**Small helical vertical-axis wind turbine**

**Who and why**
- Owners of off-grid cabins, farm buildings and measuring posts, who need winter charging when solar is weak.
- Their sites are gusty, and the wind keeps changing direction.

**Market**
- 2,000 a year, middle price.

**Output**
- 80 W at 12 m/s.
- 800 W in a 27 m/s gale, for as long as it blows.
- Charge a 24 V or 48 V battery from 5 m/s.
- The separate charge controller will be made to suit. It takes three-phase current, up to 80 V RMS between leads.

**Size and mass**
- At most 0.65 m across everything that turns.
- Top at most 2.0 m above the footing's mouth.
- At most 40 kg, footing excluded. Two people must be able to take the wind rotor off with hand tools.

**Footing (given)**
- Drained clamping socket, 220 mm deep, for DN65 pipe (76.1 mm, EN 10220).
- Two M12 cross bolts at right angles, 40 and 120 mm above the socket's floor.
- Its mouth is at least 1.8 m above where people stand.
- Stiffness at least 1,000 kN m per radian.

**Safety and weather**
- All moving parts at least 2.5 m up.
- The owner can stop it in 20 m/s and keep it stopped.
- Survives a 40 m/s storm unattended.
- Outdoors all year, −20 to +40 °C. Electrical parts to IP54.
- A yearly look-over by the owner, and no greasing.

**Making it**
- We assemble, weld and machine in house. Regional suppliers offer plastics and rubber moulding, composites, castings, forgings, sheet and tube work, presswork, coil winding, magnets and coatings.

# The design

**What the wind gives, and what it does in a storm**

I start with area. Air at 12 m/s carries 0.6 × 12³ = 1,037 W/m². I expect a slow drag rotor to take about 0.19 of that, so 80 W at the leads needs a little over 0.4 m². A rotor about 0.53 m wide and 1.056 m high has 0.55 m², which gives 108 W at the shaft and about 100 W after losses. At 27 m/s the same sum gives 1.2 kW at the shaft and about 1 kW out.

A lift rotor would take more from the same area, but it has to run at about 2.5 times the wind speed. At the full 325 mm radius that is 880 rpm at 12 m/s, too fast for a rotor standing on a slim pole. It also starts poorly. Two overlapping scoops run near 470 rpm and start from any side. I twist them 145° from the lowest arm to the top one to smooth the torque.

For the storm I take 45 m/s as margin. That is 1,215 Pa on 0.55 m² with a drag factor of 1.8, or 1,200 N from the side, centred about 0.70 m above the generator's mounting joint.

**A case that turns round a shaft that stands**

A turning shaft through a fixed generator would put the seal on top, in the rain. I turn it inside out. The shaft is fixed and hollow, and the closed case turns round it with the magnets. The coils stand still, so their leads run down the shaft without slip rings, and the only running gap faces down. A V-ring there drags about 0.07 N m.

That drag matters. The rotor gives about 2.2 N m at 12 m/s, so only about a ninth of that, 0.24 N m, at 4 m/s. An iron-cored stator's cogging could eat all of it, and a gearbox would add drag and wear. So the generator is direct-driven and coreless: two rings of twelve magnets, with a 12 mm resin disc of nine coils between them and 1.25 mm of air on each side.

Each coil has 85 turns. At 650 rpm (65 Hz) and 0.44 mWb, three in series give 4.44 × 65 × 85 × 0.00044 × 3 = 32 V a phase, or 56 V between open leads. The magnets' field crosses the copper itself, so each turn is three narrow strips side by side instead of one wide one, against eddy currents. Their 1.58 mm² carries 12 A at 7.6 A/mm². That is for short spells; potted copper lasts at about 3.5, which is 5.5 A or some 500 W.

The bearings are two shielded 6207s, 65 mm apart between centres. In the storm the upper one takes 1,200 × 639 / 65 = 11.8 kN, against about 15 at rest. Where the shaft enters the neck it bears 777 N m on 4,085 mm³, or 190 MPa, so it is 42CrMo4 at 30 HRC. In frost the aluminium case shrinks on the outer rings, by 0.03 mm over 40 K, so I order C4 play.

**Two sheets on four arms**

Moulded composite scoops could take any shape, but 4,000 a year means several moulds and much handwork. I keep the blade developable, with a straight line through every point. Then it is 1.2 mm 5052-H32 sheet, laser cut and rolled, with no press tool and no stretching.

At 720 rpm a blade of about 2 kg, centred some 0.14 m out, pulls 1.6 kN on eight M6 studs, about 200 N each. A bare stud would load thin sheet at a point. A die-cast saddle is therefore bonded inside at each stud; it spreads the load and gives the arm a flat seat.

The four arms are identical A356 castings, 321 mm apart. Each half of an arm holds one blade's outer edge at its tip and the other blade's inner edge on a short horn, so air can cross between the scoops. At 8,000 a year a gravity die pays, where milling from plate would waste most of the metal. The parting line is cranked to follow horns and tips, and the hub has 2° of draft.

**A rod that must not whirl**

The rod is a 40 mm S355 tube with a 6 mm wall. Above its foot the storm puts 1,200 N × 0.52 m on 4,560 mm³, or 137 MPa. The thick wall serves mainly for stiffness. I bore the top 400 mm out to 36 mm, which takes off about 1.3 kg where it would lower the critical speed most.

The turning rod bends to and fro once a turn, and a weld at the foot's upper edge would sit in the worst of it. So the forged foot is shrunk on over some 31 mm with 0.07 mm of grip. At 300 °C its bore opens by about 0.13 mm, enough to drop it on. The only weld is at the rod's lower end. For the same reason the two lower arms' screws press on plain tube; only the upper two arms get countersunk holes in it. At its foot I estimate 50 MPa to and fro in the 27 m/s gale, and up to 95 while the rotor passes half its critical speed; a shrunk seat bears about 120 without end.

**Case, neck and pole**

The case halves are gravity die cast in A356, then turned. Bearing seats, spigot and magnet seats all need machining, so the casting only has to come close. The 199 mm spigot lines up the two bearings and has 0.03 mm of play, so the halves are turned in pairs. Four jacking threads control the magnets' pull of about 1.5 kN.

The neck is a C45 forging: it joins a 130 mm flange to a slim nose that carries the seal and clamps the lower bearing. The pole is 76.1 × 5 mm S355 pipe. At the socket's mouth it bears 1,200 N × 1.28 m on 18,640 mm³, or 82 MPa. It is welded to its flange, hot-dip galvanised inside and out, and powder coated.

Bearings, seals, lock nut, gland, fasteners and a latched, sealed 25 A plug are bought.

**Putting it together**

- The winding is soldered in a jig, potted in its tray, clamped to its hub and keyed to the shaft.
- The lower case gets its bearing, cap and magnets. Shaft and stator go in from above, the neck from below, and the lock nut draws them together. The upper half is then lowered and screwed down.
- The generator is bolted to the pole and the rod to the generator. The two lower arms go on, the blades wind down round them, and the two upper arms follow between the blades.
- Studs and nuts go in, the lower arms' screws are tightened last, and the rotor is balanced.

**Against the brief**

- *Width 0.65 m:* met, about 0.55 m over the tip studs.
- *Top 2.0 m above the mouth:* met, 1.80 m.
- *Moving parts 2.5 m up:* met by the blades, which start at 2.54 m; missed by the case, which starts at 2.43 m. It is round and smooth below, but the pole must be 80 mm longer, 10 of them for tolerances, which puts the top at 1.88 m. It needs a thicker wall, to be worked out together with the larger stator and the brake below, to keep the critical speed.
- *Mass 40 kg:* met as drawn, 33 kg by adding up the pieces; open with the changes below.
- *Rotor off with hand tools:* met: four M8 bolts, then about 14 kg for two people to lift (rod and foot 6, arms 4, blades 4).
- *Footing:* met. The 76.1 mm pipe stands 220 mm deep, with 13.5 mm holes for the M12 bolts at 40 and 120 mm.
- *80 W at 12 m/s:* about 100 W expected, to be tested.
- *800 W for a whole gale:* missed. About 1 kW for short spells, 500 W lasting; then the controller must brake. Taking only 800 W would let the gale speed the rotor up, so the winding must bear the full 12 A without end. That takes a larger stator with 12 / 3.5 = 3.4 mm² of copper in each turn, in a larger and heavier case; its heat is to be tested.
- *Charging from 5 m/s:* 24 V from about 4 to 4.5 m/s, to be tested. 48 V relies on the boost stage in the controller, to be tested; without it, it needs about 8 m/s.
- *80 V limit:* met up to the overspeed, 62 V at 720 rpm. A runaway would pass 80 V at about 930 rpm, so the spring brake has to catch it before that.
- *Stopped in 20 m/s:* missed. The controller shorts the leads, which I expect to hold the rotor to a crawl up to 24 m/s, but a crawl is no stop. To be tested; for service the rotor is also tied, which is safe only with the brake named below.
- *40 m/s storm:* rod, shaft, upper bearing and pole hold by the sums above; the flanges, the case and the blades (an estimated 130 MPa against 160) are to be tested. Unattended: missed. The shorted winding overheats within minutes at 35 m/s, so the owner must lash the lowest arm to the neck's flange beforehand. A spring brake on the neck must grip the case by itself, without current, at overspeed or when the winding runs hot, and at the owner's pull from the ground. Its torque has to be worked out for 40 m/s and tested; it costs money and upkeep.
- *IP54 and −20 to +40 °C:* to be tested.
- *Yearly look-over, no greasing:* met as drawn; the brake to come must need no grease either, and no more than a yearly look. The bearings are greased for life; the owner checks nuts, and looks for cracks at the saddles. That look doesn't replace a fatigue sum for the sheet there, which is still open and must be done before release.
- *Middle price:* not costed; the costing has to include the brake, the larger stator and the longer pole.

One more weak spot is vibration. I estimate the critical speed at 795 rpm in the softest footing, a tenth above the 720 rpm overspeed, so the pole must not be lengthened without that thicker wall. The scoops' twice-a-turn push meets the same mode at half its speed, 400 to 430 rpm depending on the footing, close to the best speed at 12 m/s. The controller has to pass 370 to 470 rpm without dwelling.

**No brake for the gale yet**

The model that follows still has no brake, the short pole and the 500 W stator. All three, and the open fatigue sum for the blades' sheet, hold up its release, the brake first, since a burnt winding would let the rotor run away. Together the changes may add 40 − 33 = 7 kg, which is tight for a thicker pole, a larger generator and a brake; their mass has to be worked out first.

design.py (build123d, millimetres) builds the pieces and their assembly, and ends with product, the parts list, where each made piece names the folder of its shop programs. Its other words: bodies: what moves as one, the first standing still; joins: how the copies of a body hold; joints: a tree, each at 0 in the pose drawn; after: joints that move first; holds_by: the pair that keeps a setting, or hand, or load; flexible: thin and springy; order: each copy with the way it comes from, and how far; show: about six seconds of the product at work; stands: false if it is held, hung or bolted down; mounted: what a wall, door or bench holds; along: threaded on before the wire is fixed; in_place: wound, tied or threaded where it sits; yearly: how many are made in a year; spec: the ratings, loads, sizes and flows of such a product; tools: tool points with their payload; harnesses: wires and cables with their ends, holds and runs, cut to length. Part 1 of 2:

FILE: design.py
"""Helical drag-type wind turbine on a coreless disc generator, whose case turns round a fixed shaft."""

import math
from bisect import bisect
from collections import namedtuple
from copy import deepcopy
from functools import cache
from itertools import accumulate

from build123d import *


BoltCircle = namedtuple("BoltCircle", "radius count first d length")  # first: the angle of the first bolt; d and length are the bolt's
Stud = namedtuple("Stud", "radius angle z heading rise saddle_t depth")  # its place on the blade's outside, its axis, and how deep it sits in the arm
Saddle = namedtuple("Saddle", "wide long radius")  # radius: of the face that follows the blade
BarSection = namedtuple("BarSection", "x y wide high")
PClip = namedtuple("PClip", "bore side z tilt", defaults=[0])
Washer = namedtuple("Washer", "bore d t")

# ---- Pole and flanges. Every height after JOINT_Z counts from the joint between the two flanges, but the cross bolts' from the pole's lower end.
JOINT_Z = 800  # from the pole's lower end
POLE_D, POLE_WALL = 76.1, 5  # EN 10220 pipe DN65; its wall
MOUNT_L = 220  # so much of the pole stands in the drained clamping socket of the buyer's footing
MOUNT_BOLT_D, MOUNT_BOLTS = 12, ((0, 40), (90, 120))  # heading, and height from the pole's lower end, of two cross bolts, against turning and lifting
MOUNT_SINK_D = 15.5  # countersinks break the cross holes' edges all round the curved wall
POLE_TOP, POLE_SOCKET_D = -5, 77.5  # EN 1092-1 bore for DN65; the pole stops on the socket's floor
FLANGE_D, POLE_FLANGE_T, NECK_FLANGE_T, FLANGE_CHAMFER = 130, 10, 15, 0.8
FLANGE_BORE, FLANGE_PILOT_H, FLANGE_PILOT_PLAY = 68, 3, 0.5  # the play leaves room for the zinc
FLANGE_BOLTS = BoltCircle(radius=52, count=6, first=-75, d=8, length=45)
CABLE_SIDE, CABLE_Z, CABLE_HOLE_D = 90, -55, 22
GROMMET_D, GROMMET_BORE, GROMMET_LIP = 26, 6.5, 1.5
SPARE_LEAD, SPARE_LEAD_Z = 340, -195  # from gland to grommet; the loop hangs so low inside the pole
LEAD_END_Z = MOUNT_L + 10 - JOINT_Z  # the leads go on from here, clear of the socket
EARTH_Z, EARTH_SIDE = LEAD_END_Z + 110, 125
EARTH_PILOT_D, EARTH_BOSS_D, EARTH_BOSS_H, EARTH_STUD_D, EARTH_STUD_L = 8, 16, 8, 6, 16

# ---- P-clips, screwed to the pole's back
HANK_L, HANK_W = 130, 34  # the down lead's spare length, folded; it lies close to the pole
LEAD_D, LEAD_CLIP_PITCH = 6.4, 155  # the three wires in their sleeve
HANK_CLIP = PClip(bore=LEAD_D, side=CABLE_SIDE, z=-220, tilt=20)  # the hank is bound to this one
LEAD_CLIPS = [HANK_CLIP, *(PClip(LEAD_D, CABLE_SIDE, HANK_CLIP.z - LEAD_CLIP_PITCH * k) for k in (1, 2))]
EARTH_CLIP = PClip(bore=4.8, side=EARTH_SIDE, z=LEAD_CLIPS[-1].z)
P_CLIP_W, P_CLIP_T, P_CLIP_TAB, P_CLIP_SCREW_D, P_CLIP_SCREW_L = 10, 1.2, 6, 4, 8  # the tab runs from screw to bore

# ---- Neck
NECK_D, NECK_TOP = 54, 45
NECK_SCREW_D, NECK_SCREW_Z, NECK_SCREW_FIRST = 8, 31, -104
NECK_SCREWS, NECK_SCREW_L = 3, 8

# ---- Generator case
CASE_D, BOSS_D = 220, 118
CAP_Z, CASE_Z, RIM_Z, SEAM_Z, RIM_TOP, CASE_TOP = 50, 56, 76, 97, 118, 140
LOWER_CONE_H, UPPER_CONE_H, BOSS_FILLET, RIM_ROUND = 10, 10, 8, 1
CASE_BORE, SPIGOT_D, SPIGOT_H = 193, 199, 7  # turned in matched pairs: it lines up the two bearings, and carries 11 kN in a storm
CORD_D, CORD_GROOVE_W, CORD_GROOVE_H = 1.5, 2, 1.15  # O-rings at the seam and over the cap, squeezed 23%
CASE_SCREWS = BoltCircle(radius=104.5, count=8, first=0, d=4, length=25)  # sunk in from above and set in sealant
CASE_SCREW_Z, CASE_SINK_D, CASE_TAP_L = 113, 8, 11
DOWEL, DOWEL_HOLE_D = BoltCircle(radius=105, count=1, first=11, d=3, length=16), 3.2  # the halves shut one way only, north to south
JACKS = BoltCircle(CASE_SCREWS.radius, count=4, first=67.5, d=5, length=8)  # plugged threads, to jack against the magnets' 1.5 kN
CAP_SCREWS = BoltCircle(radius=49, count=4, first=-96, d=5, length=16)
CAP_TAP_L, CAP_SINK_D = 12, 11.2  # countersinks for ISO 10642 M5
CAP_BORE, CAP_PILOT_D, CAP_RELIEF = 47, 84, 0.5  # the relief clears shield and inner ring
CAP_PILOT_GAP = 0.3  # under the end of the case's pilot, so that the cap seats on the wide face round its screws

# ---- Bearings and shaft
BEARING_BORE, BEARING_D, BEARING_W = 35, 72, 17  # ISO 15 size 6207, greased for life
INNER_RING_D, OUTER_RING_BORE, BEARING_EDGE_R, BEARING_SHIELD_GAP = 46.8, 62, 1.1, 0.3
LOWER_BEARING_Z, UPPER_BEARING_Z, SHOULDER_D = 54, 119, 63
SEAL_BORE, SEAL_D, SEAL_W, SEAL_BODY_W, SEAL_ROOM_D = 45, 55, 7, 5.5, 60  # V-ring V-45A, as fitted; it drags about 0.07 N m
SEAL_GRIP, LIP_T, LIP_PRESS = 1, 0.6, 0.2  # it is stretched on from a free bore of 40
SHAFT_PRESS, SEAT_PRESS, DOWEL_PRESS, ROD_PRESS = 0.01, 0.02, 0.01, 0.07  # on the diameter
SLIP, PILOT_PLAY = 0.03, 0.1  # on the diameter
TOOL_R = 0.4  # in the inside corners of turned faces
SHAFT_END, SHAFT_BORE, SHAFT_THREAD, SHAFT_STEP = -13, 14.5, 30, 2
GLAND_THREAD, GLAND_THREAD_L, GLAND_TAP_L = 16, 8, 12  # EN 60423 M16 x 1.5
GLAND_HEXAGON, GLAND_NECK_D, GLAND_NUT_D, GLAND_NUT_Z, GLAND_DOME_Z, GLAND_H = (19, 3.5), 15.2, 21.3, 5.5, 19, 25
COLLAR_D, HUB_SEAT_D = 45, 40
FLAT_DEPTH, FLAT_H = 1, 12  # flats for the neck's set screws
KEY_W, KEY_H, KEY_L, KEY_IN_SHAFT, KEY_IN_HUB = 8, 7, 18, 4, 3.3  # DIN 6885 A
CIRCLIP_BORE, CIRCLIP_GROOVE_W, CIRCLIP_T = 37.5, 1.85, 1.75  # DIN 471 size 40
SHAFT_NUT_D, SHAFT_NUT_FACE_D, SHAFT_NUT_H, NUT_SLOT_W, NUT_SLOT_DEPTH = 45, 38, 7, 5, 2  # ISO 2982 size KM6
TAB_WASHER_D, TAB_WASHER_T, TABS, TAB_W, TAB_REACH = 49, 1.25, 13, 4.5, 12.5  # ISO 2982 size MB6
TAB_GROOVE_W, TAB_GROOVE_FLOOR, TAB_GROOVE_TOP = 6, 12, 1  # along the shaft's thread
SHIM_D, SHIM_T = 45, 1  # DIN 988
WAVE_BORE, WAVE_T, WAVE_H, WAVE_FREE_H, WAVES = 35.5, 0.5, 1.5, 2.5, 3  # it presses with 80 N, under half the rotor's weight
LEAD_SLOT_W, LEAD_SLOT_L, LEAD_SLOT_Z = 12, 18, 95
LEAD_GROOVE_FLOOR = 18  # from the slot up through the hub's seat: the leads lie in it while the stator slides on
THREAD_RELIEF_D, THREAD_RELIEF_W = 27.7, 3  # DIN 76
SEAT_RELIEF_D, SEAT_RELIEF_W, CENTRE_D = 34.4, 2, 5  # run-out for the grinding wheel, and a 60 degree centre

# ---- Magnet rings and stator: three phases in star, three coils in series in each
STATOR_D, STATOR_BORE, STATOR_T, AIR_GAP = 190, 54, 12, 1.25
TRAY_FLOOR_T, TRAY_RIM_T = 0.5, 1.5
POLES, MAGNET_T, MAGNET_IN, MAGNET_OUT, MAGNET_NARROW, MAGNET_WIDE = 12, 8, 48, 88, 22, 42  # grade N45SH, 1.35 T
DISC_D, DISC_BORE, DISC_T = 180, 73, 6
DISC_SCREWS = BoltCircle(radius=43.5, count=6, first=9, d=4, length=16)
DISC_PLAY, DISC_SUNK, DISC_TAP_L = 0.6, 2.5, 11  # each disc is centred in a turned recess
CAGE_D, CAGE_T, CAGE_BORE, CAGE_PLAY = 186, 2, 78, 0.2
# Each coil is a double pancake: two decks of 43 and 42 turns, wound outward in opposite senses from the middle of three strips in hand.
# The strips change deck in the eye, so both ends lie on the outside, one on each deck, and no wire crosses a leg.
# Against eddy currents they are narrow, lie edge to edge in their own enamel, and are joined only at the coil's two ends.
COIL_TURNS, COIL_STRANDS, COIL_WIRE = 85, 3, (1.75, 0.3)  # 1.79 x 0.34 over class H enamel, with 0.2 of aramid paper between the decks
RATED_RPM = 650  # 0.44 mWb a turn gives 56 V between open leads there; 0.33 ohm and 0.83 mH a phase
VOLTS, AMPS, HERTZ = 48, 12, RATED_RPM * POLES // 120  # between two leads, at the nameplate's 1000 W
# That is 7.6 A/mm2, which a potted winding bears for short spells only; without end it carries 5.5 A, or about 500 W.
# It isn't sized for hours of gale: the controller must brake the rotor before then
COILS, COIL_T, COIL_LEG, COIL_GAP, EYE_IN, EYE_OUT, EYE_R = 9, 11, 15, 1, 54, 75, 3
PHASE_STEP = 3  # every third coil belongs to the same phase
LINK_D, LINK_R, LINK_BEND, LINK_TILT = 1.6, 92.2, 2.5, 3  # a link falls from one coil's upper deck to the next one's lower deck
LINK_LAP, LINK_RISE, SOLDER_GAP = 7, 9, 0.14  # a link lies along its coil, and reaches its circle so many degrees on
TAIL_PITCH, TAIL_END, TAIL_TURN = 4, 27, 37
TAIL_Z, STAR_Z = -2.5, 4  # the tails meet the lower decks, the star links the upper ones
TAIL_FREE, TAIL_BAY_W, TAIL_BAY_R = 7, 16, 2  # the tails stand free in a bay of the resin, for lap joints and their sleeves
HUB_D, HUB_FLANGE_T, CLAMP_T = 74, 6, 4
STATOR_SCREWS = BoltCircle(radius=32, count=3, first=60, d=4, length=25)
HUB_SLOT_L, HUB_SLOT_W, HUB_SLOT_R = 28, 14, 3.5  # way for the leads

# ---- Rod and foot
ROD_D, ROD_WALL = 40, 6  # EN 10305-1 precision tube, within 0.15; its wall
ROD_TOP_BORE, ROD_TOP_L, ROD_TAPER_L = 36, 400, 30  # bored out: a stiff root and a light top raise the critical speed
FOOT_D, FOOT_T, FOOT_HUB_D, FOOT_HUB_TOP_D, FOOT_H = 126, 16, 68, 66, 42
FOOT_BOLTS = BoltCircle(radius=50, count=4, first=-98, d=8, length=30)
FOOT_TAP_L, FOOT_PILOT_D, FOOT_PILOT_H, FOOT_RECESS_H = 14, 64, 3, 6
# The rod bends to and fro: 50 MPa at its foot in the nameplate's wind, and up to 95 while the rotor passes half its critical speed.
# A shrunk seat bears about 120 without end. So the foot is shrunk on, and welded only at the rod's lower end, where the bending has died away.
FOOT_BORE, FOOT_MOUTH_R, WELD_BEVEL, ROD_RUN_OUT = 39.5, 1.5, 3, 5  # the ground seat runs out gently above the foot
DRAIN_D, DRAIN_Z, DRAIN_SIDE = 4, 3.5, 125  # lets water out of the rod, between two bolts
ROD_ABOVE = 10  # over the top arm's tip studs
PLAIN_LEVELS = 2  # where it bends most the rod has no holes: the screws of so many arms bear on its thick wall, at 12 N m
ROD_HOLE_D, ROD_SINK_D, ROD_HOLE_SEAT = 6.5, 9, 1.05  # those of the upper arms seat in countersunk locating holes, at 4 N m
PLUG_SQUEEZE, PLUG_RIBS, PLUG_RIB_PITCH, PLUG_RIB_H, PLUG_WALL, PLUG_HEAD_T = 1.2, 3, 4, 1, 2, 4  # squeezed on the diameter

# ---- Arms. An arm's frame has x toward a tip stud and z = 0 at that stud.
ARM_Z, ARM_PITCH, ROTOR_PHASE = 220, 321, -101
ARM_TURNS = (0, 44, 93, 145)
TIP_STUD = Stud(radius=259, angle=0, z=0, heading=-16, rise=10.5, saddle_t=2, depth=12.5)
HUB_STUD = Stud(radius=69, angle=207, z=-8, heading=164, rise=7.5, saddle_t=4, depth=11.5)
ARM_HUB_L, ARM_HUB_W, ARM_HUB_H, ARM_HUB_R = 84, 67, 32, 18
ARM_DRAFT, ARM_EDGE_R, ARM_BLEND = 2, 2, 3
ARM_BORE, ARM_LEAD_IN = 40.6, 1.5  # it slides freely over the coated tube at its largest
ARM_ROOT = BarSection(x=28, y=-16, wide=31, high=21)
ARM_END = BarSection(x=264, y=-10, wide=25, high=16)
TIP_BOSS_D, TIP_BOSS_L, TIP_SEAT_D, BAR_BACK = 27, 22, 24, 2.5
HORN_D, HORN_L, HORN_SEAT_D, HORN_BLEND = 18, 31, 14, 2
STALK_L, STALK_W, STALK_T = 28, 20, 13
ARM_SCREW_D, ARM_SCREW_L, ARM_SCREW_SEAT, ARM_SEAT_W, ARM_SEAT_R = 8, 20, 33, 6, 8
ARM_SCREW_SIDES = (245, 305)  # both on one side, so that they press the rod into the far side of the bore
ARM_GATE_SIDE, ARM_GATE_FLAT, ARM_GATE_W = 270, 32, 24  # a flat where the casting's gate is milled off
STUD_D, STUD_L, STUD_TAP_L = 6, 30, 14

# ---- Blades: flat sheets, rolled without stretch, so that a straight line runs through every point
BLADE_T, BLADE_BELOW, BLADE_ABOVE = 1.2, 57, 36
BLADE_STRAY = 0.15  # the rolled sheet strays so far to either side at its holes, until the nuts draw it home
# At each arm, from the lowest: heading and rise of the sheet's normal at the stud, and the degrees it curls on to its edge
INNER_EDGE = ((167, 6, 43), (165, 6.5, 28), (164, 7.5, 19), (164, 9.5, 32))  # the top corner curls evenly
OUTER_EDGE = ((-16, 10, 8), (-16, 10.5, 8), (-16, 10.5, 10), (-16, 10.5, 6))
BLADE_CORNERS = (46, 42, 44, 62)  # length of each rounding: bottom inner and outer, top inner and outer
CORNER_RUN_OUT = 0.3 * BLADE_T  # each rounding leaves the sheet so far beyond its edges

# ---- Saddles, bonded inside the blade at each stud: they spread the stud's load, and give the curved sheet a flat, square back
INNER_SADDLES = (Saddle(26, 56, 54), Saddle(26, 56, 47), Saddle(26, 56, 56), Saddle(24, 56, 30))  # from the lowest arm
TIP_SADDLE = Saddle(34, 38, 220)
SADDLE_GLUE, SADDLE_DRAFT, SADDLE_HOLE_D = 0.2, 10, 7  # toughened acrylic, with beads that set its thickness

# ---- Fasteners. Every screw and stud in a tapped hole goes in with threadlocker.
CLEARANCE = {4: 4.5, 5: 5.5, 6: 6.6, 8: 9, 12: 13.5}  # ISO 273
PITCH = {4: 0.7, 5: 0.8, 6: 1, 8: 1.25, GLAND_THREAD: 1.5, SHAFT_THREAD: 1.5}
TAP_DRILL = {4: 3.3, 5: 4.2, 6: 5, 8: 6.8}
HEXAGON = {6: (10, 4, 5.2), 8: (13, 5.3, 6.8)}  # across flats, height of a head, of a nut
SOCKET_HEAD = {4: (7, 3), 8: (13, 6)}  # head, key
WASHER_M6, WASHER_M8 = Washer(6.4, 12, 1.6), Washer(8.4, 16, 1.6)  # ISO 7089
BLADE_WASHER = Washer(6.4, 18, 1.6)  # ISO 7093
SPRING_WASHER, LOCK_WASHER = Washer(6.4, 12, 0.5), Washer(8.2, 14.8, 2)  # DIN 137 and DIN 127, pressed flat
LUG_T = 1
DRILL_POINT = 0.3  # of the diameter, at 118 degrees

# ---- Worked out
LEVELS = range(len(ARM_TURNS))
ARM_SPAN = ARM_PITCH * LEVELS[-1]
STATOR_Z = SEAM_Z - STATOR_T / 2
FLOOR = STATOR_T / 2 + AIR_GAP + MAGNET_T + DISC_T  # from the seam to each disc's seat
HUB_Z, HUB_H = STATOR_Z - HUB_FLANGE_T, HUB_FLANGE_T + STATOR_T + CLAMP_T + 1
KEY_Z = HUB_Z + HUB_H / 2
SHIM_Z, SHAFT_TOP = UPPER_BEARING_Z - WAVE_H - SHIM_T, UPPER_BEARING_Z + BEARING_W
COLLAR_Z, CIRCLIP_Z, BORE_TOP = LOWER_BEARING_Z + BEARING_W, HUB_Z + HUB_H, SEAM_Z + 1
SHAFT_GROOVES = ((THREAD_RELIEF_D, SHAFT_STEP - THREAD_RELIEF_W, THREAD_RELIEF_W), (SEAT_RELIEF_D, COLLAR_Z - SEAT_RELIEF_W, SEAT_RELIEF_W),
                 (CIRCLIP_BORE, CIRCLIP_Z, CIRCLIP_GROOVE_W), (SEAT_RELIEF_D, SHIM_Z, SEAT_RELIEF_W))  # diameter, lower edge, width
DISC_RECESS_D, RECESS_Z, CEILING_Z = DISC_D + DISC_PLAY, SEAM_Z - SPIGOT_H - 0.5, SHAFT_TOP + 1.5
NECK_SCREW_ANGLES = [NECK_SCREW_FIRST + 360 * k / NECK_SCREWS for k in range(NECK_SCREWS)]
CAP_GROOVE_D, CAP_PILOT_Z, SEAL_FACE_Z = BEARING_D + 2 * CORD_GROOVE_W, LOWER_BEARING_Z + CAP_PILOT_GAP, NECK_TOP + SEAL_W
DOWEL_IN = DOWEL.length / 2 + 1  # depth of its hole in each half
ROD_Z, ROD_SEAT_D, ROD_SEAT_L = CASE_TOP + FOOT_RECESS_H, FOOT_BORE + ROD_PRESS, FOOT_H - FOOT_RECESS_H
ROD_L = ARM_Z + ARM_SPAN + ROD_ABOVE - ROD_Z
UP, DOWN, FLIP = [0, 0, 1], [0, 0, -1], Rot(180, 0, 0)
ON_BASE = (Align.CENTER, Align.CENTER, Align.MIN)
HANGING = (Align.CENTER, Align.CENTER, Align.MAX)


def polar(radius, angle, z=0):
    return Vector(radius * math.cos(math.radians(angle)), radius * math.sin(math.radians(angle)), z)


def heading(angle, rise=0):
    return polar(math.cos(math.radians(rise)), angle, math.sin(math.radians(rise)))


def facing(origin, angle, rise=0):
    """The plane at origin whose normal has that heading and rise."""
    return Plane(origin, x_dir=heading(angle + 90), z_dir=heading(angle, rise))


def stud_plane(stud):
    return facing(polar(stud.radius, stud.angle, stud.z), stud.heading, stud.rise)


def seat_plane(stud):
    return stud_plane(stud).offset(-BLADE_T - SADDLE_GLUE - stud.saddle_t)


def clip_loop(bore):
    """The middle of a P-clip's loop, from the seat of its screw."""
    return Vector(P_CLIP_TAB + bore / 2, 0, P_CLIP_T + bore / 2)


def clip_seat(clip):
    """The plane on the pole under a P-clip's screw."""
    loop = clip_loop(clip.bore)
    angle = clip.side - round(math.degrees(math.atan2(loop.X, POLE_D / 2 + loop.Z)))
    return Plane(facing(polar(POLE_D / 2, angle, JOINT_Z + clip.z), angle).location * Rot(0, 0, clip.tilt))


CLIP_SEATS = [clip_seat(clip) for clip in (*LEAD_CLIPS, EARTH_CLIP)]
TIP_MIDDLE = seat_plane(TIP_STUD).offset(-TIP_BOSS_L / 2).origin
HORN_MIDDLE = seat_plane(HUB_STUD).offset(-HORN_L / 2).origin
ARM_MID = HORN_MIDDLE.Z  # parting line of the arm's hub, and the height of its screws
ARM_BORE_AT = polar((ARM_BORE - ROD_D) / 2, sum(ARM_SCREW_SIDES) / 2)  # off centre by its play, so that the clamped arm runs true
ROD_SPOTS = [[facing(polar(ROD_D / 2, turn + side, ARM_Z + ARM_PITCH * k + ARM_MID - ROD_Z), turn + side) for side in ARM_SCREW_SIDES]
             for k, turn in enumerate(ARM_TURNS)]  # where each arm's screws meet the rod
PLAIN_SPOTS, ROD_HOLES = sum(ROD_SPOTS[:PLAIN_LEVELS], []), sum(ROD_SPOTS[PLAIN_LEVELS:], [])
POLE_HOLES = [(CABLE_SIDE, JOINT_Z + CABLE_Z, CABLE_HOLE_D), (EARTH_SIDE, JOINT_Z + EARTH_Z, EARTH_PILOT_D)]  # heading, height, diameter
MOUNT_HOLES = [facing(polar(POLE_D / 2, side + half, z), side + half) for side, z in MOUNT_BOLTS for half in (0, 180)]


def circle_of(pattern, z=0, flip=False):
    """The places on a bolt circle, looking up, or down if flipped."""
    return [Pos(polar(pattern.radius, pattern.first + 360 * k / pattern.count, z)) * Rot(180 * flip, 0, 0) for k in range(pattern.count)]


def half_section(*corners):
    """The half section of a round piece, from corners (diameter, z) or (diameter, z, radius)."""
    with BuildSketch(Plane.XZ, mode=Mode.PRIVATE) as section:
        Polygon(*[(d / 2, z) for d, z, *_ in corners], align=None)
        for d, z, *radius in corners:
            if radius:
                fillet(section.vertices().sort_by_distance((d / 2, z, 0))[0], radius[0])
    return section.sketch


def drilled(d, depth):
    """The half section of a blind hole from z = 0 down, with the drill's point."""
    return half_section((0, 0), (d, 0), (d, -depth), (0, -depth - DRILL_POINT * d))


def core_depth(d, depth):
    return depth + 3 * PITCH[d]


def blind_hole(d, depth, tapped=False):
    with BuildPart(mode=Mode.PRIVATE) as hole:
        Cylinder(d / 2, depth, align=HANGING)
        revolve(drilled(TAP_DRILL[d], core_depth(d, depth)) if tapped else drilled(d, depth), Axis.Z)
    return hole.part


def tapped_hole(d, depth):
    return blind_hole(d, depth, tapped=True)


# ---------------------------------------------------------------- Pole and neck


def make_pole():
    with BuildPart() as pole:
        with BuildSketch():
            Circle(POLE_D / 2)
            Circle(POLE_D / 2 - POLE_WALL, mode=Mode.SUBTRACT)
        extrude(amount=JOINT_Z + POLE_TOP)
        for side, z, d in POLE_HOLES:
            with Locations(facing((0, 0, z), side)):
                Cylinder(d / 2, POLE_D, align=ON_BASE, mode=Mode.SUBTRACT)
        with Locations(*MOUNT_HOLES):
            CounterSinkHole(CLEARANCE[MOUNT_BOLT_D] / 2, MOUNT_SINK_D / 2, depth=2 * POLE_WALL, counter_sink_angle=90)
        with Locations(*CLIP_SEATS):
            Cylinder(P_CLIP_SCREW_D / 2, 3 * POLE_WALL, mode=Mode.SUBTRACT)
    return pole.part


def make_pole_flange():
    with BuildPart() as flange:
        Cylinder(FLANGE_D / 2, POLE_FLANGE_T, align=HANGING)
        with Locations(Pos(0, 0, -POLE_FLANGE_T) * FLIP):
            CounterBoreHole(FLANGE_BORE / 2, POLE_SOCKET_D / 2, POLE_FLANGE_T + POLE_TOP)
        rims = flange.edges().filter_by(GeomType.CIRCLE).group_by(Axis.Z)
        chamfer(rims[0] + rims[-1], FLANGE_CHAMFER)
        with Locations(*circle_of(FLANGE_BOLTS)):
            Hole(CLEARANCE[FLANGE_BOLTS.d] / 2)
    return flange.part


def make_earth_stud():
    top = EARTH_BOSS_H + EARTH_STUD_L
    with BuildPart() as stud:  # M6, for a ring lug
        revolve(half_section((0, -POLE_WALL), (EARTH_PILOT_D - PILOT_PLAY, -POLE_WALL), (EARTH_PILOT_D - PILOT_PLAY, 0), (EARTH_BOSS_D, 0),
                             (EARTH_BOSS_D, EARTH_BOSS_H), (EARTH_STUD_D, EARTH_BOSS_H), (EARTH_STUD_D, top), (0, top)), Axis.Z)
        chamfer(stud.edges().sort_by(Axis.Z)[-1], EARTH_STUD_D / 10)
    return stud.part


def make_neck():
    """Base flange and neck. Its nose carries the V-ring and clamps the lower bearing."""
    pilot, nose = FLANGE_BORE - FLANGE_PILOT_PLAY, LOWER_BEARING_Z
    with BuildPart() as neck:
        revolve(half_section((BEARING_BORE, -FLANGE_PILOT_H), (pilot, -FLANGE_PILOT_H, 0.5), (pilot, 0, TOOL_R), (FLANGE_D, 0, 1), (FLANGE_D, NECK_FLANGE_T, 1),
                             (NECK_D, NECK_FLANGE_T, 3), (NECK_D, NECK_TOP, 1), (SEAL_BORE, NECK_TOP, TOOL_R), (SEAL_BORE, nose - 2), (SEAL_BORE - 1.5, nose),
                             (BEARING_BORE + 1, nose), (BEARING_BORE, nose - 1)), Axis.Z)
        with Locations(*[facing((0, 0, NECK_SCREW_Z), angle) for angle in NECK_SCREW_ANGLES]):
            Cylinder(NECK_SCREW_D / 2, NECK_D, align=ON_BASE, mode=Mode.SUBTRACT)
        with Locations(*circle_of(FLANGE_BOLTS, NECK_FLANGE_T)):
            Hole(CLEARANCE[FLANGE_BOLTS.d] / 2)
    return neck.part


# ---------------------------------------------------------------- Generator: what stands


def tab_groove():
    """The floor of the groove for the tab washer. It runs out at the shaft's end."""
    start = SHAFT_END - TAB_GROOVE_W
    with BuildSketch(facing((TAB_GROOVE_FLOOR, 0, (start + TAB_GROOVE_TOP) / 2), 0), mode=Mode.PRIVATE) as floor:
        SlotOverall(TAB_GROOVE_TOP - start, TAB_GROOVE_W, rotation=90)
    return floor.sketch


def lead_groove():
    """The floor of the groove that runs on from the leads' slot, out through the top of the hub's seat."""
    with BuildSketch(facing((LEAD_GROOVE_FLOOR, 0, (LEAD_SLOT_Z + SHIM_Z) / 2), 0), mode=Mode.PRIVATE) as floor:
        SlotCenterToCenter(SHIM_Z - LEAD_SLOT_Z, LEAD_SLOT_W, rotation=90)
    return floor.sketch


def make_shaft():
    """The fixed hollow shaft. The leads enter by the slot toward +x; the key lies opposite."""
    slip, tight, hub_seat = BEARING_BORE - SLIP, BEARING_BORE + SHAFT_PRESS, HUB_SEAT_D - SLIP  # the lower bearing's seat is k5
    with BuildPart() as shaft:
        revolve(half_section(
            (0, SHAFT_END), (SHAFT_THREAD - 2, SHAFT_END), (SHAFT_THREAD, SHAFT_END + 1), (SHAFT_THREAD, SHAFT_STEP), (slip - 1, SHAFT_STEP),
            (slip, SHAFT_STEP + 2), (slip, LOWER_BEARING_Z), (tight, LOWER_BEARING_Z + 1), (tight, COLLAR_Z), (COLLAR_D, COLLAR_Z, 0.5),
            (COLLAR_D, HUB_Z, 0.3), (hub_seat, HUB_Z, TOOL_R), (hub_seat, SHIM_Z, 0.5), (slip, SHIM_Z), (slip, SHAFT_TOP - 2), (slip - 1, SHAFT_TOP),
            (CENTRE_D, SHAFT_TOP), (0, SHAFT_TOP - CENTRE_D / 2 / math.tan(math.radians(30)))), Axis.Z)
        for d, z, width in SHAFT_GROOVES:
            revolve(half_section((d, z), (COLLAR_D + 1, z), (COLLAR_D + 1, z + width), (d, z + width)), Axis.Z, mode=Mode.SUBTRACT)
        with Locations(Pos(0, 0, SHAFT_END) * FLIP):
            add(blind_hole(SHAFT_BORE, BORE_TOP - SHAFT_END), mode=Mode.SUBTRACT)
            Cylinder(GLAND_THREAD / 2, GLAND_TAP_L, align=HANGING, mode=Mode.SUBTRACT)
        with BuildSketch(facing((0, 0, LEAD_SLOT_Z), 0)):
            SlotOverall(LEAD_SLOT_L, LEAD_SLOT_W, rotation=90)
        extrude(amount=COLLAR_D, mode=Mode.SUBTRACT)
        with BuildSketch(facing(polar(HUB_SEAT_D / 2 - KEY_IN_SHAFT, 180, KEY_Z), 180)):
            SlotOverall(KEY_L, KEY_W, rotation=90)
        extrude(amount=KEY_H, mode=Mode.SUBTRACT)
        extrude(lead_groove(), amount=HUB_SEAT_D, mode=Mode.SUBTRACT)
        extrude(tab_groove(), amount=SHAFT_THREAD, mode=Mode.SUBTRACT)
        with Locations(*[facing(polar(BEARING_BORE / 2 - FLAT_DEPTH, angle, NECK_SCREW_Z), angle) for angle in NECK_SCREW_ANGLES]):
            Box(BEARING_BORE / 2, FLAT_H, 2 * FLAT_DEPTH, align=ON_BASE, mode=Mode.SUBTRACT)
    return shaft.part


def make_stator_hub():
    spigot = STATOR_BORE - 2 * PILOT_PLAY
    with BuildPart() as hub:
        revolve(half_section((HUB_SEAT_D, 0.5), (HUB_SEAT_D + 1, 0), (HUB_D, 0, 0.5), (HUB_D, HUB_FLANGE_T, 0.5), (spigot, HUB_FLANGE_T, TOOL_R),
                             (spigot, HUB_H - 0.5), (spigot - 1, HUB_H), (HUB_SEAT_D, HUB_H)), Axis.Z)
        with BuildSketch():
            Rectangle(HUB_SEAT_D / 2 + KEY_IN_HUB, KEY_W, align=(Align.MAX, Align.CENTER))
            RectangleRounded(HUB_SLOT_L, HUB_SLOT_W, HUB_SLOT_R, align=(Align.MIN, Align.CENTER))
        extrude(amount=HUB_H, mode=Mode.SUBTRACT)
        with Locations(*circle_of(STATOR_SCREWS, HUB_FLANGE_T)):
            Hole(STATOR_SCREWS.d / 2)
    return hub.part


def make_clamp_ring():
    with BuildPart() as clamp:
        Cylinder(HUB_D / 2, CLAMP_T, align=ON_BASE)
        Hole(STATOR_BORE / 2 + PILOT_PLAY)
        with Locations(*circle_of(STATOR_SCREWS)):
            Hole(CLEARANCE[STATOR_SCREWS.d] / 2)
    return clamp.part


@cache
def make_coil():
    """One coil of two decks, lying toward +x of the stator's axis."""
    half = math.pi / COILS
    inner, outer = (x * math.tan(half) - (COIL_LEG + COIL_GAP / 2) / math.cos(half) for x in (EYE_IN, EYE_OUT))
    with BuildPart() as coil:
        with BuildSketch(mode=Mode.PRIVATE) as eye:
            Polygon((EYE_IN, -inner), (EYE_OUT, -outer), (EYE_OUT, outer), (EYE_IN, inner), align=None)
            fillet(eye.vertices(), EYE_R)
        with BuildSketch():
            offset(eye.sketch, COIL_LEG)
            add(eye.sketch, mode=Mode.SUBTRACT)
        extrude(amount=COIL_T / 2, both=True)
    return coil.part


def copper_wire(path):
    with BuildPart() as wire:
        with BuildSketch(Plane(path @ 0, z_dir=path % 0)):
            Circle(LINK_D / 2)
        sweep(path=path)
    return wire.part


def link_path(coils_on):
    """A wire round the stator's rim, from the coil toward +x to the one so many further on."""
    turn, lap_x = 360 * coils_on / COILS, EYE_OUT + COIL_LEG + SOLDER_GAP + LINK_D / 2
    first = [Vector(lap_x, 1), Vector(lap_x, 1 + LINK_LAP), polar(LINK_R, LINK_RISE)]
    last = [Vector(point.X, -point.Y).rotate(Axis.Z, turn) for point in first[::-1]]
    with BuildLine() as path:
        Polyline(first)
        ThreePointArc(first[-1], polar(LINK_R, turn / 2), last[0])
        Polyline(last)
        fillet([path.vertices().sort_by_distance(corner)[0] for corner in first[1:] + last[:-1]], LINK_BEND)
    return path.wire()


def side_tail_path():
    with BuildLine() as path:
        FilletPolyline(polar(EYE_IN - COIL_LEG, 360 / COILS), polar(TAIL_TURN - LINK_BEND, 360 / COILS), (TAIL_TURN, TAIL_BAY_W / 2 + LINK_BEND),
                       (TAIL_TURN, TAIL_PITCH), (TAIL_END, TAIL_PITCH), radius=LINK_BEND)
    return path.wire()


def middle_tail_path():
    with BuildLine() as path:
        Line((EYE_IN - COIL_LEG, 0), (TAIL_END, 0))
    return path.wire()


@cache
def make_coil_link():
    return copper_wire(link_path(PHASE_STEP))  # joins two coils of one phase


@cache
def make_star_link():
    return copper_wire(link_path(1))  # joins the ends of two phases


@cache
def make_middle_tail():
    return copper_wire(middle_tail_path())


@cache
def make_side_tail():
    return copper_wire(side_tail_path())


# Coils 1, 2 and 3 begin the phases U, V and W; 7, 8 and 9 meet in the star point.
COIL_PLACES = [Rot(0, 0, 360 * (k - 1) / COILS) for k in range(COILS)]
LINK_PLACES = [place * Location((0, 0, 0), heading(180 * PHASE_STEP / COILS), -LINK_TILT) for place in COIL_PLACES[:-PHASE_STEP]]
STAR_PLACES = [Pos(0, 0, STAR_Z) * place for place in COIL_PLACES[-PHASE_STEP:-1]]
MIDDLE_TAIL_PLACE = Pos(0, 0, TAIL_Z)
TAIL_PLACES = [MIDDLE_TAIL_PLACE * FLIP, MIDDLE_TAIL_PLACE]
LAP_PLACES = [place * Rot(0, 0, turn) * Pos(EYE_OUT + COIL_LEG, side * LINK_LAP / 2)
              for places, coils_on in ((LINK_PLACES, PHASE_STEP), (STAR_PLACES, 1))
              for place in places for turn, side in ((0, 1), (360 * coils_on / COILS, -1))]


def make_stator_floor():
    """With the rim, the tray in which the winding is laid out and potted. Its origin lies in the stator's middle plane."""
    with BuildPart() as floor:
        with Locations((0, 0, -STATOR_T / 2)):
            Cylinder(STATOR_D / 2, TRAY_FLOOR_T, align=ON_BASE)
        Hole(STATOR_BORE / 2 + TOOL_R)
        with Locations(*circle_of(STATOR_SCREWS)):
            Hole(CLEARANCE[STATOR_SCREWS.d] / 2)
    return floor.part


def make_stator_rim():
    with BuildPart() as rim:
        with BuildSketch(Plane.XY.offset(STATOR_T / 2)):
            Circle(STATOR_D / 2)
            Circle(STATOR_D / 2 - TRAY_RIM_T, mode=Mode.SUBTRACT)
        extrude(amount=TRAY_FLOOR_T - STATOR_T)
    return rim.part


def make_stator_disc():
    """The resin that fills the tray round coils, links and tails."""
    with BuildPart() as disc:
        with BuildSketch(Plane.XY.offset(STATOR_T / 2)):
            Circle(STATOR_D / 2 - TRAY_RIM_T)
        extrude(amount=TRAY_FLOOR_T - STATOR_T)
        Hole(STATOR_BORE / 2)
        with BuildSketch():
            RectangleRounded(TAIL_END + TAIL_FREE, TAIL_BAY_W, TAIL_BAY_R, align=(Align.MIN, Align.CENTER))
        extrude(amount=STATOR_T, both=True, mode=Mode.SUBTRACT)
        with Locations(*circle_of(STATOR_SCREWS)):
            Hole(CLEARANCE[STATOR_SCREWS.d] / 2)
        for copper, places in ((make_coil(), COIL_PLACES), (make_coil_link(), LINK_PLACES), (make_star_link(), STAR_PLACES),
                               (make_side_tail(), TAIL_PLACES), (make_middle_tail(), [MIDDLE_TAIL_PLACE])):
            with Locations(*places):
                add(copper, mode=Mode.SUBTRACT)
        with Locations(*LAP_PLACES):
            Box(LINK_D, LINK_LAP / 2, LINK_D / 2, mode=Mode.SUBTRACT)  # room for the solder
    return disc.part


# ---------------------------------------------------------------- Generator: what turns


def make_lower_case():
    seat, floor_z = BEARING_D - SEAT_PRESS, SEAM_Z - FLOOR  # seat N7
    groove_d, groove_z = SPIGOT_D + 2 * CORD_GROOVE_W, SEAM_Z - CORD_GROOVE_H
    with BuildPart() as case:
        revolve(half_section(
            (CAP_GROOVE_D, CAP_PILOT_Z), (CAP_PILOT_D - PILOT_PLAY, CAP_PILOT_Z, 0.3), (CAP_PILOT_D - PILOT_PLAY, CASE_Z, TOOL_R),
            (BOSS_D, CASE_Z, 0.5), (BOSS_D, RIM_Z - LOWER_CONE_H, BOSS_FILLET), (CASE_D, RIM_Z, RIM_ROUND), (CASE_D, SEAM_Z, 0.5),
            (groove_d, SEAM_Z), (groove_d, groove_z, TOOL_R), (SPIGOT_D, groove_z, 0.3),  # the inside
            (SPIGOT_D, RECESS_Z, TOOL_R), (CASE_BORE, RECESS_Z, 0.3),
            (CASE_BORE, floor_z + DISC_SUNK, 4), (DISC_RECESS_D, floor_z + DISC_SUNK, 0.3), (DISC_RECESS_D, floor_z, TOOL_R), (SHOULDER_D, floor_z, 0.5),
            (SHOULDER_D, COLLAR_Z), (seat, COLLAR_Z, TOOL_R), (seat, LOWER_BEARING_Z + CORD_GROOVE_H, 0.3),
            (CAP_GROOVE_D, LOWER_BEARING_Z + CORD_GROOVE_H, TOOL_R)), Axis.Z)
        with Locations(*circle_of(CASE_SCREWS, SEAM_Z)):
            add(tapped_hole(CASE_SCREWS.d, CASE_TAP_L), mode=Mode.SUBTRACT)
        with Locations(*circle_of(DOWEL, SEAM_Z)):
            add(blind_hole(DOWEL.d - DOWEL_PRESS, DOWEL_IN), mode=Mode.SUBTRACT)
        with Locations(*circle_of(DISC_SCREWS, floor_z)):
            add(tapped_hole(DISC_SCREWS.d, DISC_TAP_L), mode=Mode.SUBTRACT)
        with Locations(*circle_of(CAP_SCREWS, CASE_Z, flip=True)):
            add(tapped_hole(CAP_SCREWS.d, CAP_TAP_L), mode=Mode.SUBTRACT)
    return case.part


def make_upper_case():
    seat, floor_z, spigot, pilot = BEARING_D - SEAT_PRESS, SEAM_Z + FLOOR, SPIGOT_D - SLIP, FOOT_PILOT_D - PILOT_PLAY
    with BuildPart() as case:
        revolve(half_section(
            (0, CASE_TOP + FOOT_PILOT_H), (pilot, CASE_TOP + FOOT_PILOT_H, 1), (pilot, CASE_TOP, TOOL_R), (BOSS_D, CASE_TOP, 2),
            (BOSS_D, RIM_TOP + UPPER_CONE_H, BOSS_FILLET / 2), (CASE_D, RIM_TOP, RIM_ROUND), (CASE_D, SEAM_Z, 0.5),
            (spigot, SEAM_Z, TOOL_R), (spigot, SEAM_Z - SPIGOT_H, 0.5), (CASE_BORE, SEAM_Z - SPIGOT_H, 0.3),  # the inside
            (CASE_BORE, floor_z - DISC_SUNK, 4), (DISC_RECESS_D, floor_z - DISC_SUNK, 0.3), (DISC_RECESS_D, floor_z, TOOL_R), (seat + 1, floor_z),
            (seat, floor_z + 1), (seat, SHAFT_TOP, TOOL_R), (SHOULDER_D, SHAFT_TOP), (SHOULDER_D - 2, CEILING_Z, 2), (0, CEILING_Z)), Axis.Z)
        with Locations(*circle_of(CASE_SCREWS, CASE_TOP)):
            CounterBoreHole(CLEARANCE[CASE_SCREWS.d] / 2, CASE_SINK_D / 2, CASE_TOP - CASE_SCREW_Z)
        with Locations(*circle_of(JACKS, CASE_TOP)):
            CounterBoreHole(JACKS.d / 2, CASE_SINK_D / 2, CASE_TOP - CASE_SCREW_Z)
        with Locations(*circle_of(DOWEL, SEAM_Z, flip=True)):
            add(blind_hole(DOWEL_HOLE_D, DOWEL_IN), mode=Mode.SUBTRACT)
        with Locations(*circle_of(DISC_SCREWS, floor_z, flip=True)):
            add(tapped_hole(DISC_SCREWS.d, DISC_TAP_L), mode=Mode.SUBTRACT)
        with Locations(*circle_of(FOOT_BOLTS, CASE_TOP)):
            add(tapped_hole(FOOT_BOLTS.d, FOOT_TAP_L), mode=Mode.SUBTRACT)
    return case.part


def make_bearing_cap():
    """Shuts the lower bearing's outer ring in. The V-ring's lip runs in the recess beneath, out of the rain."""
    relief_z = LOWER_BEARING_Z - CAP_RELIEF
    with BuildPart() as cap:
        revolve(half_section((CAP_BORE, SEAL_FACE_Z), (SEAL_ROOM_D, SEAL_FACE_Z, TOOL_R), (SEAL_ROOM_D, CAP_Z), (BOSS_D, CAP_Z, RIM_ROUND),
                             (BOSS_D, CASE_Z, 0.5), (CAP_PILOT_D, CASE_Z, 0.5), (CAP_PILOT_D, LOWER_BEARING_Z, TOOL_R), (SHOULDER_D, LOWER_BEARING_Z),
                             (SHOULDER_D - 2, relief_z), (CAP_BORE, relief_z)), Axis.Z)
        with Locations(*circle_of(CAP_SCREWS, CAP_Z, flip=True)):
            CounterSinkHole(CLEARANCE[CAP_SCREWS.d] / 2, CAP_SINK_D / 2, counter_sink_angle=90)
    return cap.part


def make_magnet_disc():
    with BuildPart() as disc:
        Cylinder(DISC_D / 2, DISC_T)
        Hole(DISC_BORE / 2)
        with Locations(*circle_of(DISC_SCREWS)):
            Hole(CLEARANCE[DISC_SCREWS.d] / 2)
    return disc.part


def magnet_outline():
    length = MAGNET_OUT - MAGNET_IN
    with BuildSketch(mode=Mode.PRIVATE) as outline:
        Polygon((0, -MAGNET_NARROW / 2), (length, -MAGNET_WIDE / 2), (length, MAGNET_WIDE / 2), (0, MAGNET_NARROW / 2), align=None)
        fillet(outline.vertices(), 1.5)
    return outline.sketch


def make_magnet():
    with BuildPart() as magnet:  # magnetised through its thickness, north toward +z
        extrude(magnet_outline(), amount=MAGNET_T / 2, both=True)
    return magnet.part


def make_magnet_cage():
    """Spaces the magnets while their glue sets, and keeps them from being flung out."""
    with BuildPart() as cage:
        with BuildSketch():
            Circle(CAGE_D / 2)
            Circle(CAGE_BORE / 2, mode=Mode.SUBTRACT)
            window = offset(magnet_outline(), CAGE_PLAY, mode=Mode.PRIVATE)
            with PolarLocations(MAGNET_IN, POLES):
                add(window, mode=Mode.SUBTRACT)
        extrude(amount=CAGE_T / 2, both=True)
        with Locations(*circle_of(DISC_SCREWS)):
            Hole(CLEARANCE[DISC_SCREWS.d] / 2)
    return cage.part

# ---------------------------------------------------------------- Wind rotor


def make_rod_foot():
    with BuildPart() as foot:
        revolve(half_section((FOOT_PILOT_D, 0, 0.5), (FOOT_D, 0, 1), (FOOT_D, FOOT_T, 1.5), (FOOT_HUB_D, FOOT_T, 3), (FOOT_HUB_TOP_D, FOOT_H, 3),
                             (FOOT_BORE, FOOT_H, FOOT_MOUTH_R), (FOOT_BORE, FOOT_RECESS_H + WELD_BEVEL), (FOOT_BORE + 2 * WELD_BEVEL, FOOT_RECESS_H),
                             (FOOT_PILOT_D, FOOT_RECESS_H, TOOL_R)), Axis.Z)
        with Locations(facing((0, 0, DRAIN_Z), DRAIN_SIDE)):
            Cylinder(DRAIN_D / 2, FOOT_D, align=ON_BASE, mode=Mode.SUBTRACT)
        with Locations(*circle_of(FOOT_BOLTS, FOOT_T)):
            Hole(CLEARANCE[FOOT_BOLTS.d] / 2)
    return foot.part


def make_rod():
    bore, step = ROD_D - 2 * ROD_WALL, ROD_L - ROD_TOP_L
    with BuildPart() as rod:
        revolve(half_section((bore, 0), (ROD_SEAT_D, 0), (ROD_SEAT_D, ROD_SEAT_L), (ROD_D, ROD_SEAT_L + ROD_RUN_OUT), (ROD_D, ROD_L),
                             (ROD_TOP_BORE, ROD_L), (ROD_TOP_BORE, step), (bore, step - ROD_TAPER_L)), Axis.Z)
        with Locations(*ROD_HOLES):
            CounterSinkHole(ROD_HOLE_D / 2, ROD_SINK_D / 2, depth=ROD_WALL, counter_sink_angle=90)
    return rod.part


def stud_boss(stud, middle, d, length):
    """A level boss on the parting line, before its end is faced."""
    with BuildPart(mode=Mode.PRIVATE) as barrel:
        revolve(half_section((0, -length / 2), (d, 2 - length / 2, ARM_BLEND), (d, length), (0, length)), Axis.Z)
    return facing(middle, stud.heading) * barrel.part


def behind_seat(stud, seat_d):
    """What is left when a boss's end is faced and chamfered square to its stud."""
    with BuildPart(seat_plane(stud), mode=Mode.PRIVATE) as cone:
        Cone(seat_d / 2 + ARM_END.x, seat_d / 2, ARM_END.x, align=HANGING)
    return cone.part


def arm_casting():
    """A hub with two bars that leave it off centre. Each half holds one blade at its tip and the other on a horn beside the hub."""
    with BuildPart(mode=Mode.PRIVATE) as bar:
        for (x, y, wide, high), z in ((ARM_ROOT, ARM_MID), (ARM_END, TIP_MIDDLE.Z)):
            with BuildSketch(facing((x, y, z), 0)):
                SlotOverall(wide, high)
        loft(ruled=True)
        split(bisect_by=seat_plane(TIP_STUD).offset(-BAR_BACK), keep=Keep.BOTTOM)
        add(stud_boss(TIP_STUD, TIP_MIDDLE, TIP_BOSS_D, TIP_BOSS_L))
        fillet(bar.edges(Select.NEW), ARM_BLEND)
        add(behind_seat(TIP_STUD, TIP_SEAT_D), mode=Mode.INTERSECT)
    with BuildPart(mode=Mode.PRIVATE) as horn:  # on a short stalk
        with BuildSketch(facing(HORN_MIDDLE, math.degrees(math.atan2(HORN_MIDDLE.Y, HORN_MIDDLE.X))).offset(-ARM_BLEND)):
            SlotOverall(STALK_W, STALK_T)
        extrude(amount=-STALK_L)
        add(stud_boss(HUB_STUD, HORN_MIDDLE, HORN_D, HORN_L) & behind_seat(HUB_STUD, HORN_SEAT_D))
        fillet(horn.edges(Select.NEW), HORN_BLEND)
    with BuildPart(mode=Mode.PRIVATE) as arm:
        with BuildSketch(Plane.XY.offset(ARM_MID)):
            RectangleRounded(ARM_HUB_L, ARM_HUB_W, ARM_HUB_R)
        extrude(amount=ARM_HUB_H / 2, both=True, taper=ARM_DRAFT)
        fillet(arm.edges().group_by(Axis.Z)[0] + arm.edges().group_by(Axis.Z)[-1], ARM_EDGE_R)
        for branch, blend in ((bar, ARM_BLEND), (horn, HORN_BLEND)):
            for side in (0, 180):
                add(deepcopy(branch.part), rotation=(0, 0, side))
                fillet(arm.edges(Select.NEW), blend)
    return arm.part


def make_arm():
    with BuildPart() as arm:
        add(arm_casting())
        with BuildSketch(Plane.XY.offset(ARM_MID)):  # milled flats; the screws' holes start in two of them
            for side, reach, width in ((ARM_GATE_SIDE, ARM_GATE_FLAT, ARM_GATE_W), *((side, ARM_SCREW_SEAT, ARM_SEAT_W) for side in ARM_SCREW_SIDES)):
                with Locations(Location(polar(reach, side), side)):
                    RectangleRounded(ARM_HUB_W, width + 2 * ARM_SEAT_R, ARM_SEAT_R, align=(Align.MIN, Align.CENTER))
        extrude(amount=ARM_HUB_H, both=True, mode=Mode.SUBTRACT)
        with PolarLocations(0, 2):
            with Locations(seat_plane(TIP_STUD), seat_plane(HUB_STUD)):
                add(tapped_hole(STUD_D, STUD_TAP_L), mode=Mode.SUBTRACT)
        with Locations(*[facing(polar(ARM_SCREW_SEAT, side, ARM_MID), side) for side in ARM_SCREW_SIDES]):
            Cylinder(ARM_SCREW_D / 2, ARM_SCREW_SEAT - ROD_D / 4, align=HANGING, mode=Mode.SUBTRACT)
        with Locations(Pos(ARM_BORE_AT) * Pos(0, 0, ARM_MID - ARM_HUB_H / 2) * FLIP):
            CounterSinkHole(ARM_BORE / 2, ARM_BORE / 2 + ARM_LEAD_IN, counter_sink_angle=90)
    return arm.part


def hermite(t, first, second):
    """Value and rate at t of the cubic between two knots (t, value, rate)."""
    (t0, v0, r0), (t1, v1, r1) = first, second
    span, s = t1 - t0, t - t0
    mean = (v1 - v0) / span
    a, b = (3 * mean - 2 * r0 - r1) / span, (r0 + r1 - 2 * mean) / span**2
    return v0 + s * (r0 + s * (a + s * b)), r0 + s * (2 * a + 3 * s * b)


@cache
def blade_lines():
    """The sheet's straight lines through its eight studs: their headings; then, as knots, how far the sheet's
    tangent plane stands from the axis at the lowest arm, and how far it leans in for each millimetre of height."""
    studs = [(math.radians(ARM_TURNS[k] + way + lap), math.tan(math.radians(rise)), radius, math.radians(angle - way), ARM_PITCH * k + z)
             for (radius, angle, z, *_), rows, lap in ((HUB_STUD, INNER_EDGE, -360), (TIP_STUD, OUTER_EDGE, 0))
             for k, (way, rise, _) in enumerate(rows)]
    reaches, leans = [], []
    for k, (t, lean, radius, aside, z) in enumerate(studs):
        before, after = studs[max(k - 1, 0)], studs[min(k + 1, len(studs) - 1)]
        rate = (after[1] - before[1]) / (after[0] - before[0])
        reaches.append((t, radius * math.cos(aside) + z * lean, radius * math.sin(aside) + z * rate))
        leans.append((t, lean, rate))
    return [t for t, *_ in studs], reaches, leans


def blade_point(way, z, depth=0):
    """The point at height z over the lowest arm where the blade's outside has the heading way; or so deep in the sheet."""
    headings, reaches, leans = blade_lines()
    t = math.radians(way)
    k = min(max(bisect(headings, t), 1), len(headings) - 1)
    (reach, reach_rate), (lean, lean_rate) = hermite(t, *reaches[k - 1:k + 1]), hermite(t, *leans[k - 1:k + 1])
    return polar(reach - z * lean - depth * math.hypot(1, lean), way, z) + polar(reach_rate - z * lean_rate, way + 90)


def blade_edges(z):
    """The headings of the inner and the outer edge at height z, on a smooth curve through those at the arms."""
    shares = [math.prod((z / ARM_PITCH - j) / (k - j) for j in LEVELS if j != k) for k in LEVELS]
    return [sum(share * (turn + way + side * curl) for share, turn, (way, _, curl) in zip(shares, ARM_TURNS, rows)) + lap
            for rows, side, lap in ((INNER_EDGE, -1, -360), (OUTER_EDGE, 1, 0))]


def blade_section(z, steps=36):
    """The level cut through the blade at height z. Its points lie closer together where it curls more."""
    start, end = blade_edges(z)
    fine = [start + (end - start) * k / 200 for k in range(201)]
    line = [blade_point(way, z) for way in fine]
    run = [0, *accumulate((b - a).length + 1 for a, b in zip(line, line[1:]))]
    spots = [(bisect(run, s := run[-1] * k / steps) - 1, s) for k in range(steps)]
    ways = [fine[i] + (fine[i + 1] - fine[i]) * (s - run[i]) / (run[i + 1] - run[i]) for i, s in spots] + [end]
    outside, inside = ([blade_point(way, z, depth) for way in ways] for depth in (0, BLADE_T))
    faces = [Edge.make_spline(points, parameters=list(range(steps + 1))) for points in (outside, inside[::-1])]
    return Face(Wire([faces[0], Edge.make_line(outside[-1], inside[-1]), faces[1], Edge.make_line(inside[0], outside[0])]))


def blade_fixings():
    """For each of a blade's eight holes: the plane square to its stud, and the plane of the sheet's outside."""
    return [tuple(Plane(Location((0, 0, ARM_PITCH * k), ARM_TURNS[k]) * plane.location) for plane in (stud_plane(stud), facing(stud_plane(stud).origin, way, rise)))
            for stud, rows in ((HUB_STUD, INNER_EDGE), (TIP_STUD, OUTER_EDGE)) for k, (way, rise, _) in enumerate(rows)]


def blade_corner(z, edge, size):
    """The scrap that rounds the corner of the inner (0) or outer (1) edge at height z, so far along both of its sides."""
    way, side_z = blade_edges(z)[edge], z - math.copysign(size, z)
    tip, side = blade_point(way, z), blade_point(blade_edges(side_z)[edge], side_z)
    curl = next(c for c in range(0, 90 - 180 * edge, 1 - 2 * edge) if (blade_point(way + c, z) - tip).length > size)
    plane = facing(tip, way + curl / 4, (HUB_STUD, TIP_STUD)[edge].rise)
    a, b = (Vector(*tuple(plane.to_local_coords(point))[:2]) for point in (blade_point(way + curl, z), side))
    opening = math.radians(a.get_angle(b))
    run_out = CORNER_RUN_OUT / math.sin(opening)
    with BuildSketch(plane, mode=Mode.PRIVATE) as scrap:
        with BuildLine():
            arc = Bezier(a - run_out * b.normalized(), (0, 0), b - run_out * a.normalized(), weights=[1, math.sin(opening / 2), 1])
            Polyline(arc @ 1, b - a / 2, -(a + b) / 2, a - b / 2, arc @ 0)
        make_face()
    return scrap.sketch


def make_blade(sections=25):
    bottom, top = -BLADE_BELOW, ARM_SPAN + BLADE_ABOVE
    shares = [(1 - math.cos(math.pi * k / (sections - 1))) / 2 for k in range(sections)]  # closer together toward both ends
    with BuildPart() as blade:
        loft([blade_section(bottom + (top - bottom) * share) for share in shares])
        for z, edge, size in zip((bottom, bottom, top, top), (0, 1, 0, 1), BLADE_CORNERS):
            extrude(blade_corner(z, edge, size), amount=15, both=True, mode=Mode.SUBTRACT)
        with Locations(*[sheet for _, sheet in blade_fixings()]):
            Cylinder(CLEARANCE[STUD_D] / 2, 4 * BLADE_T, mode=Mode.SUBTRACT)
    return blade.part
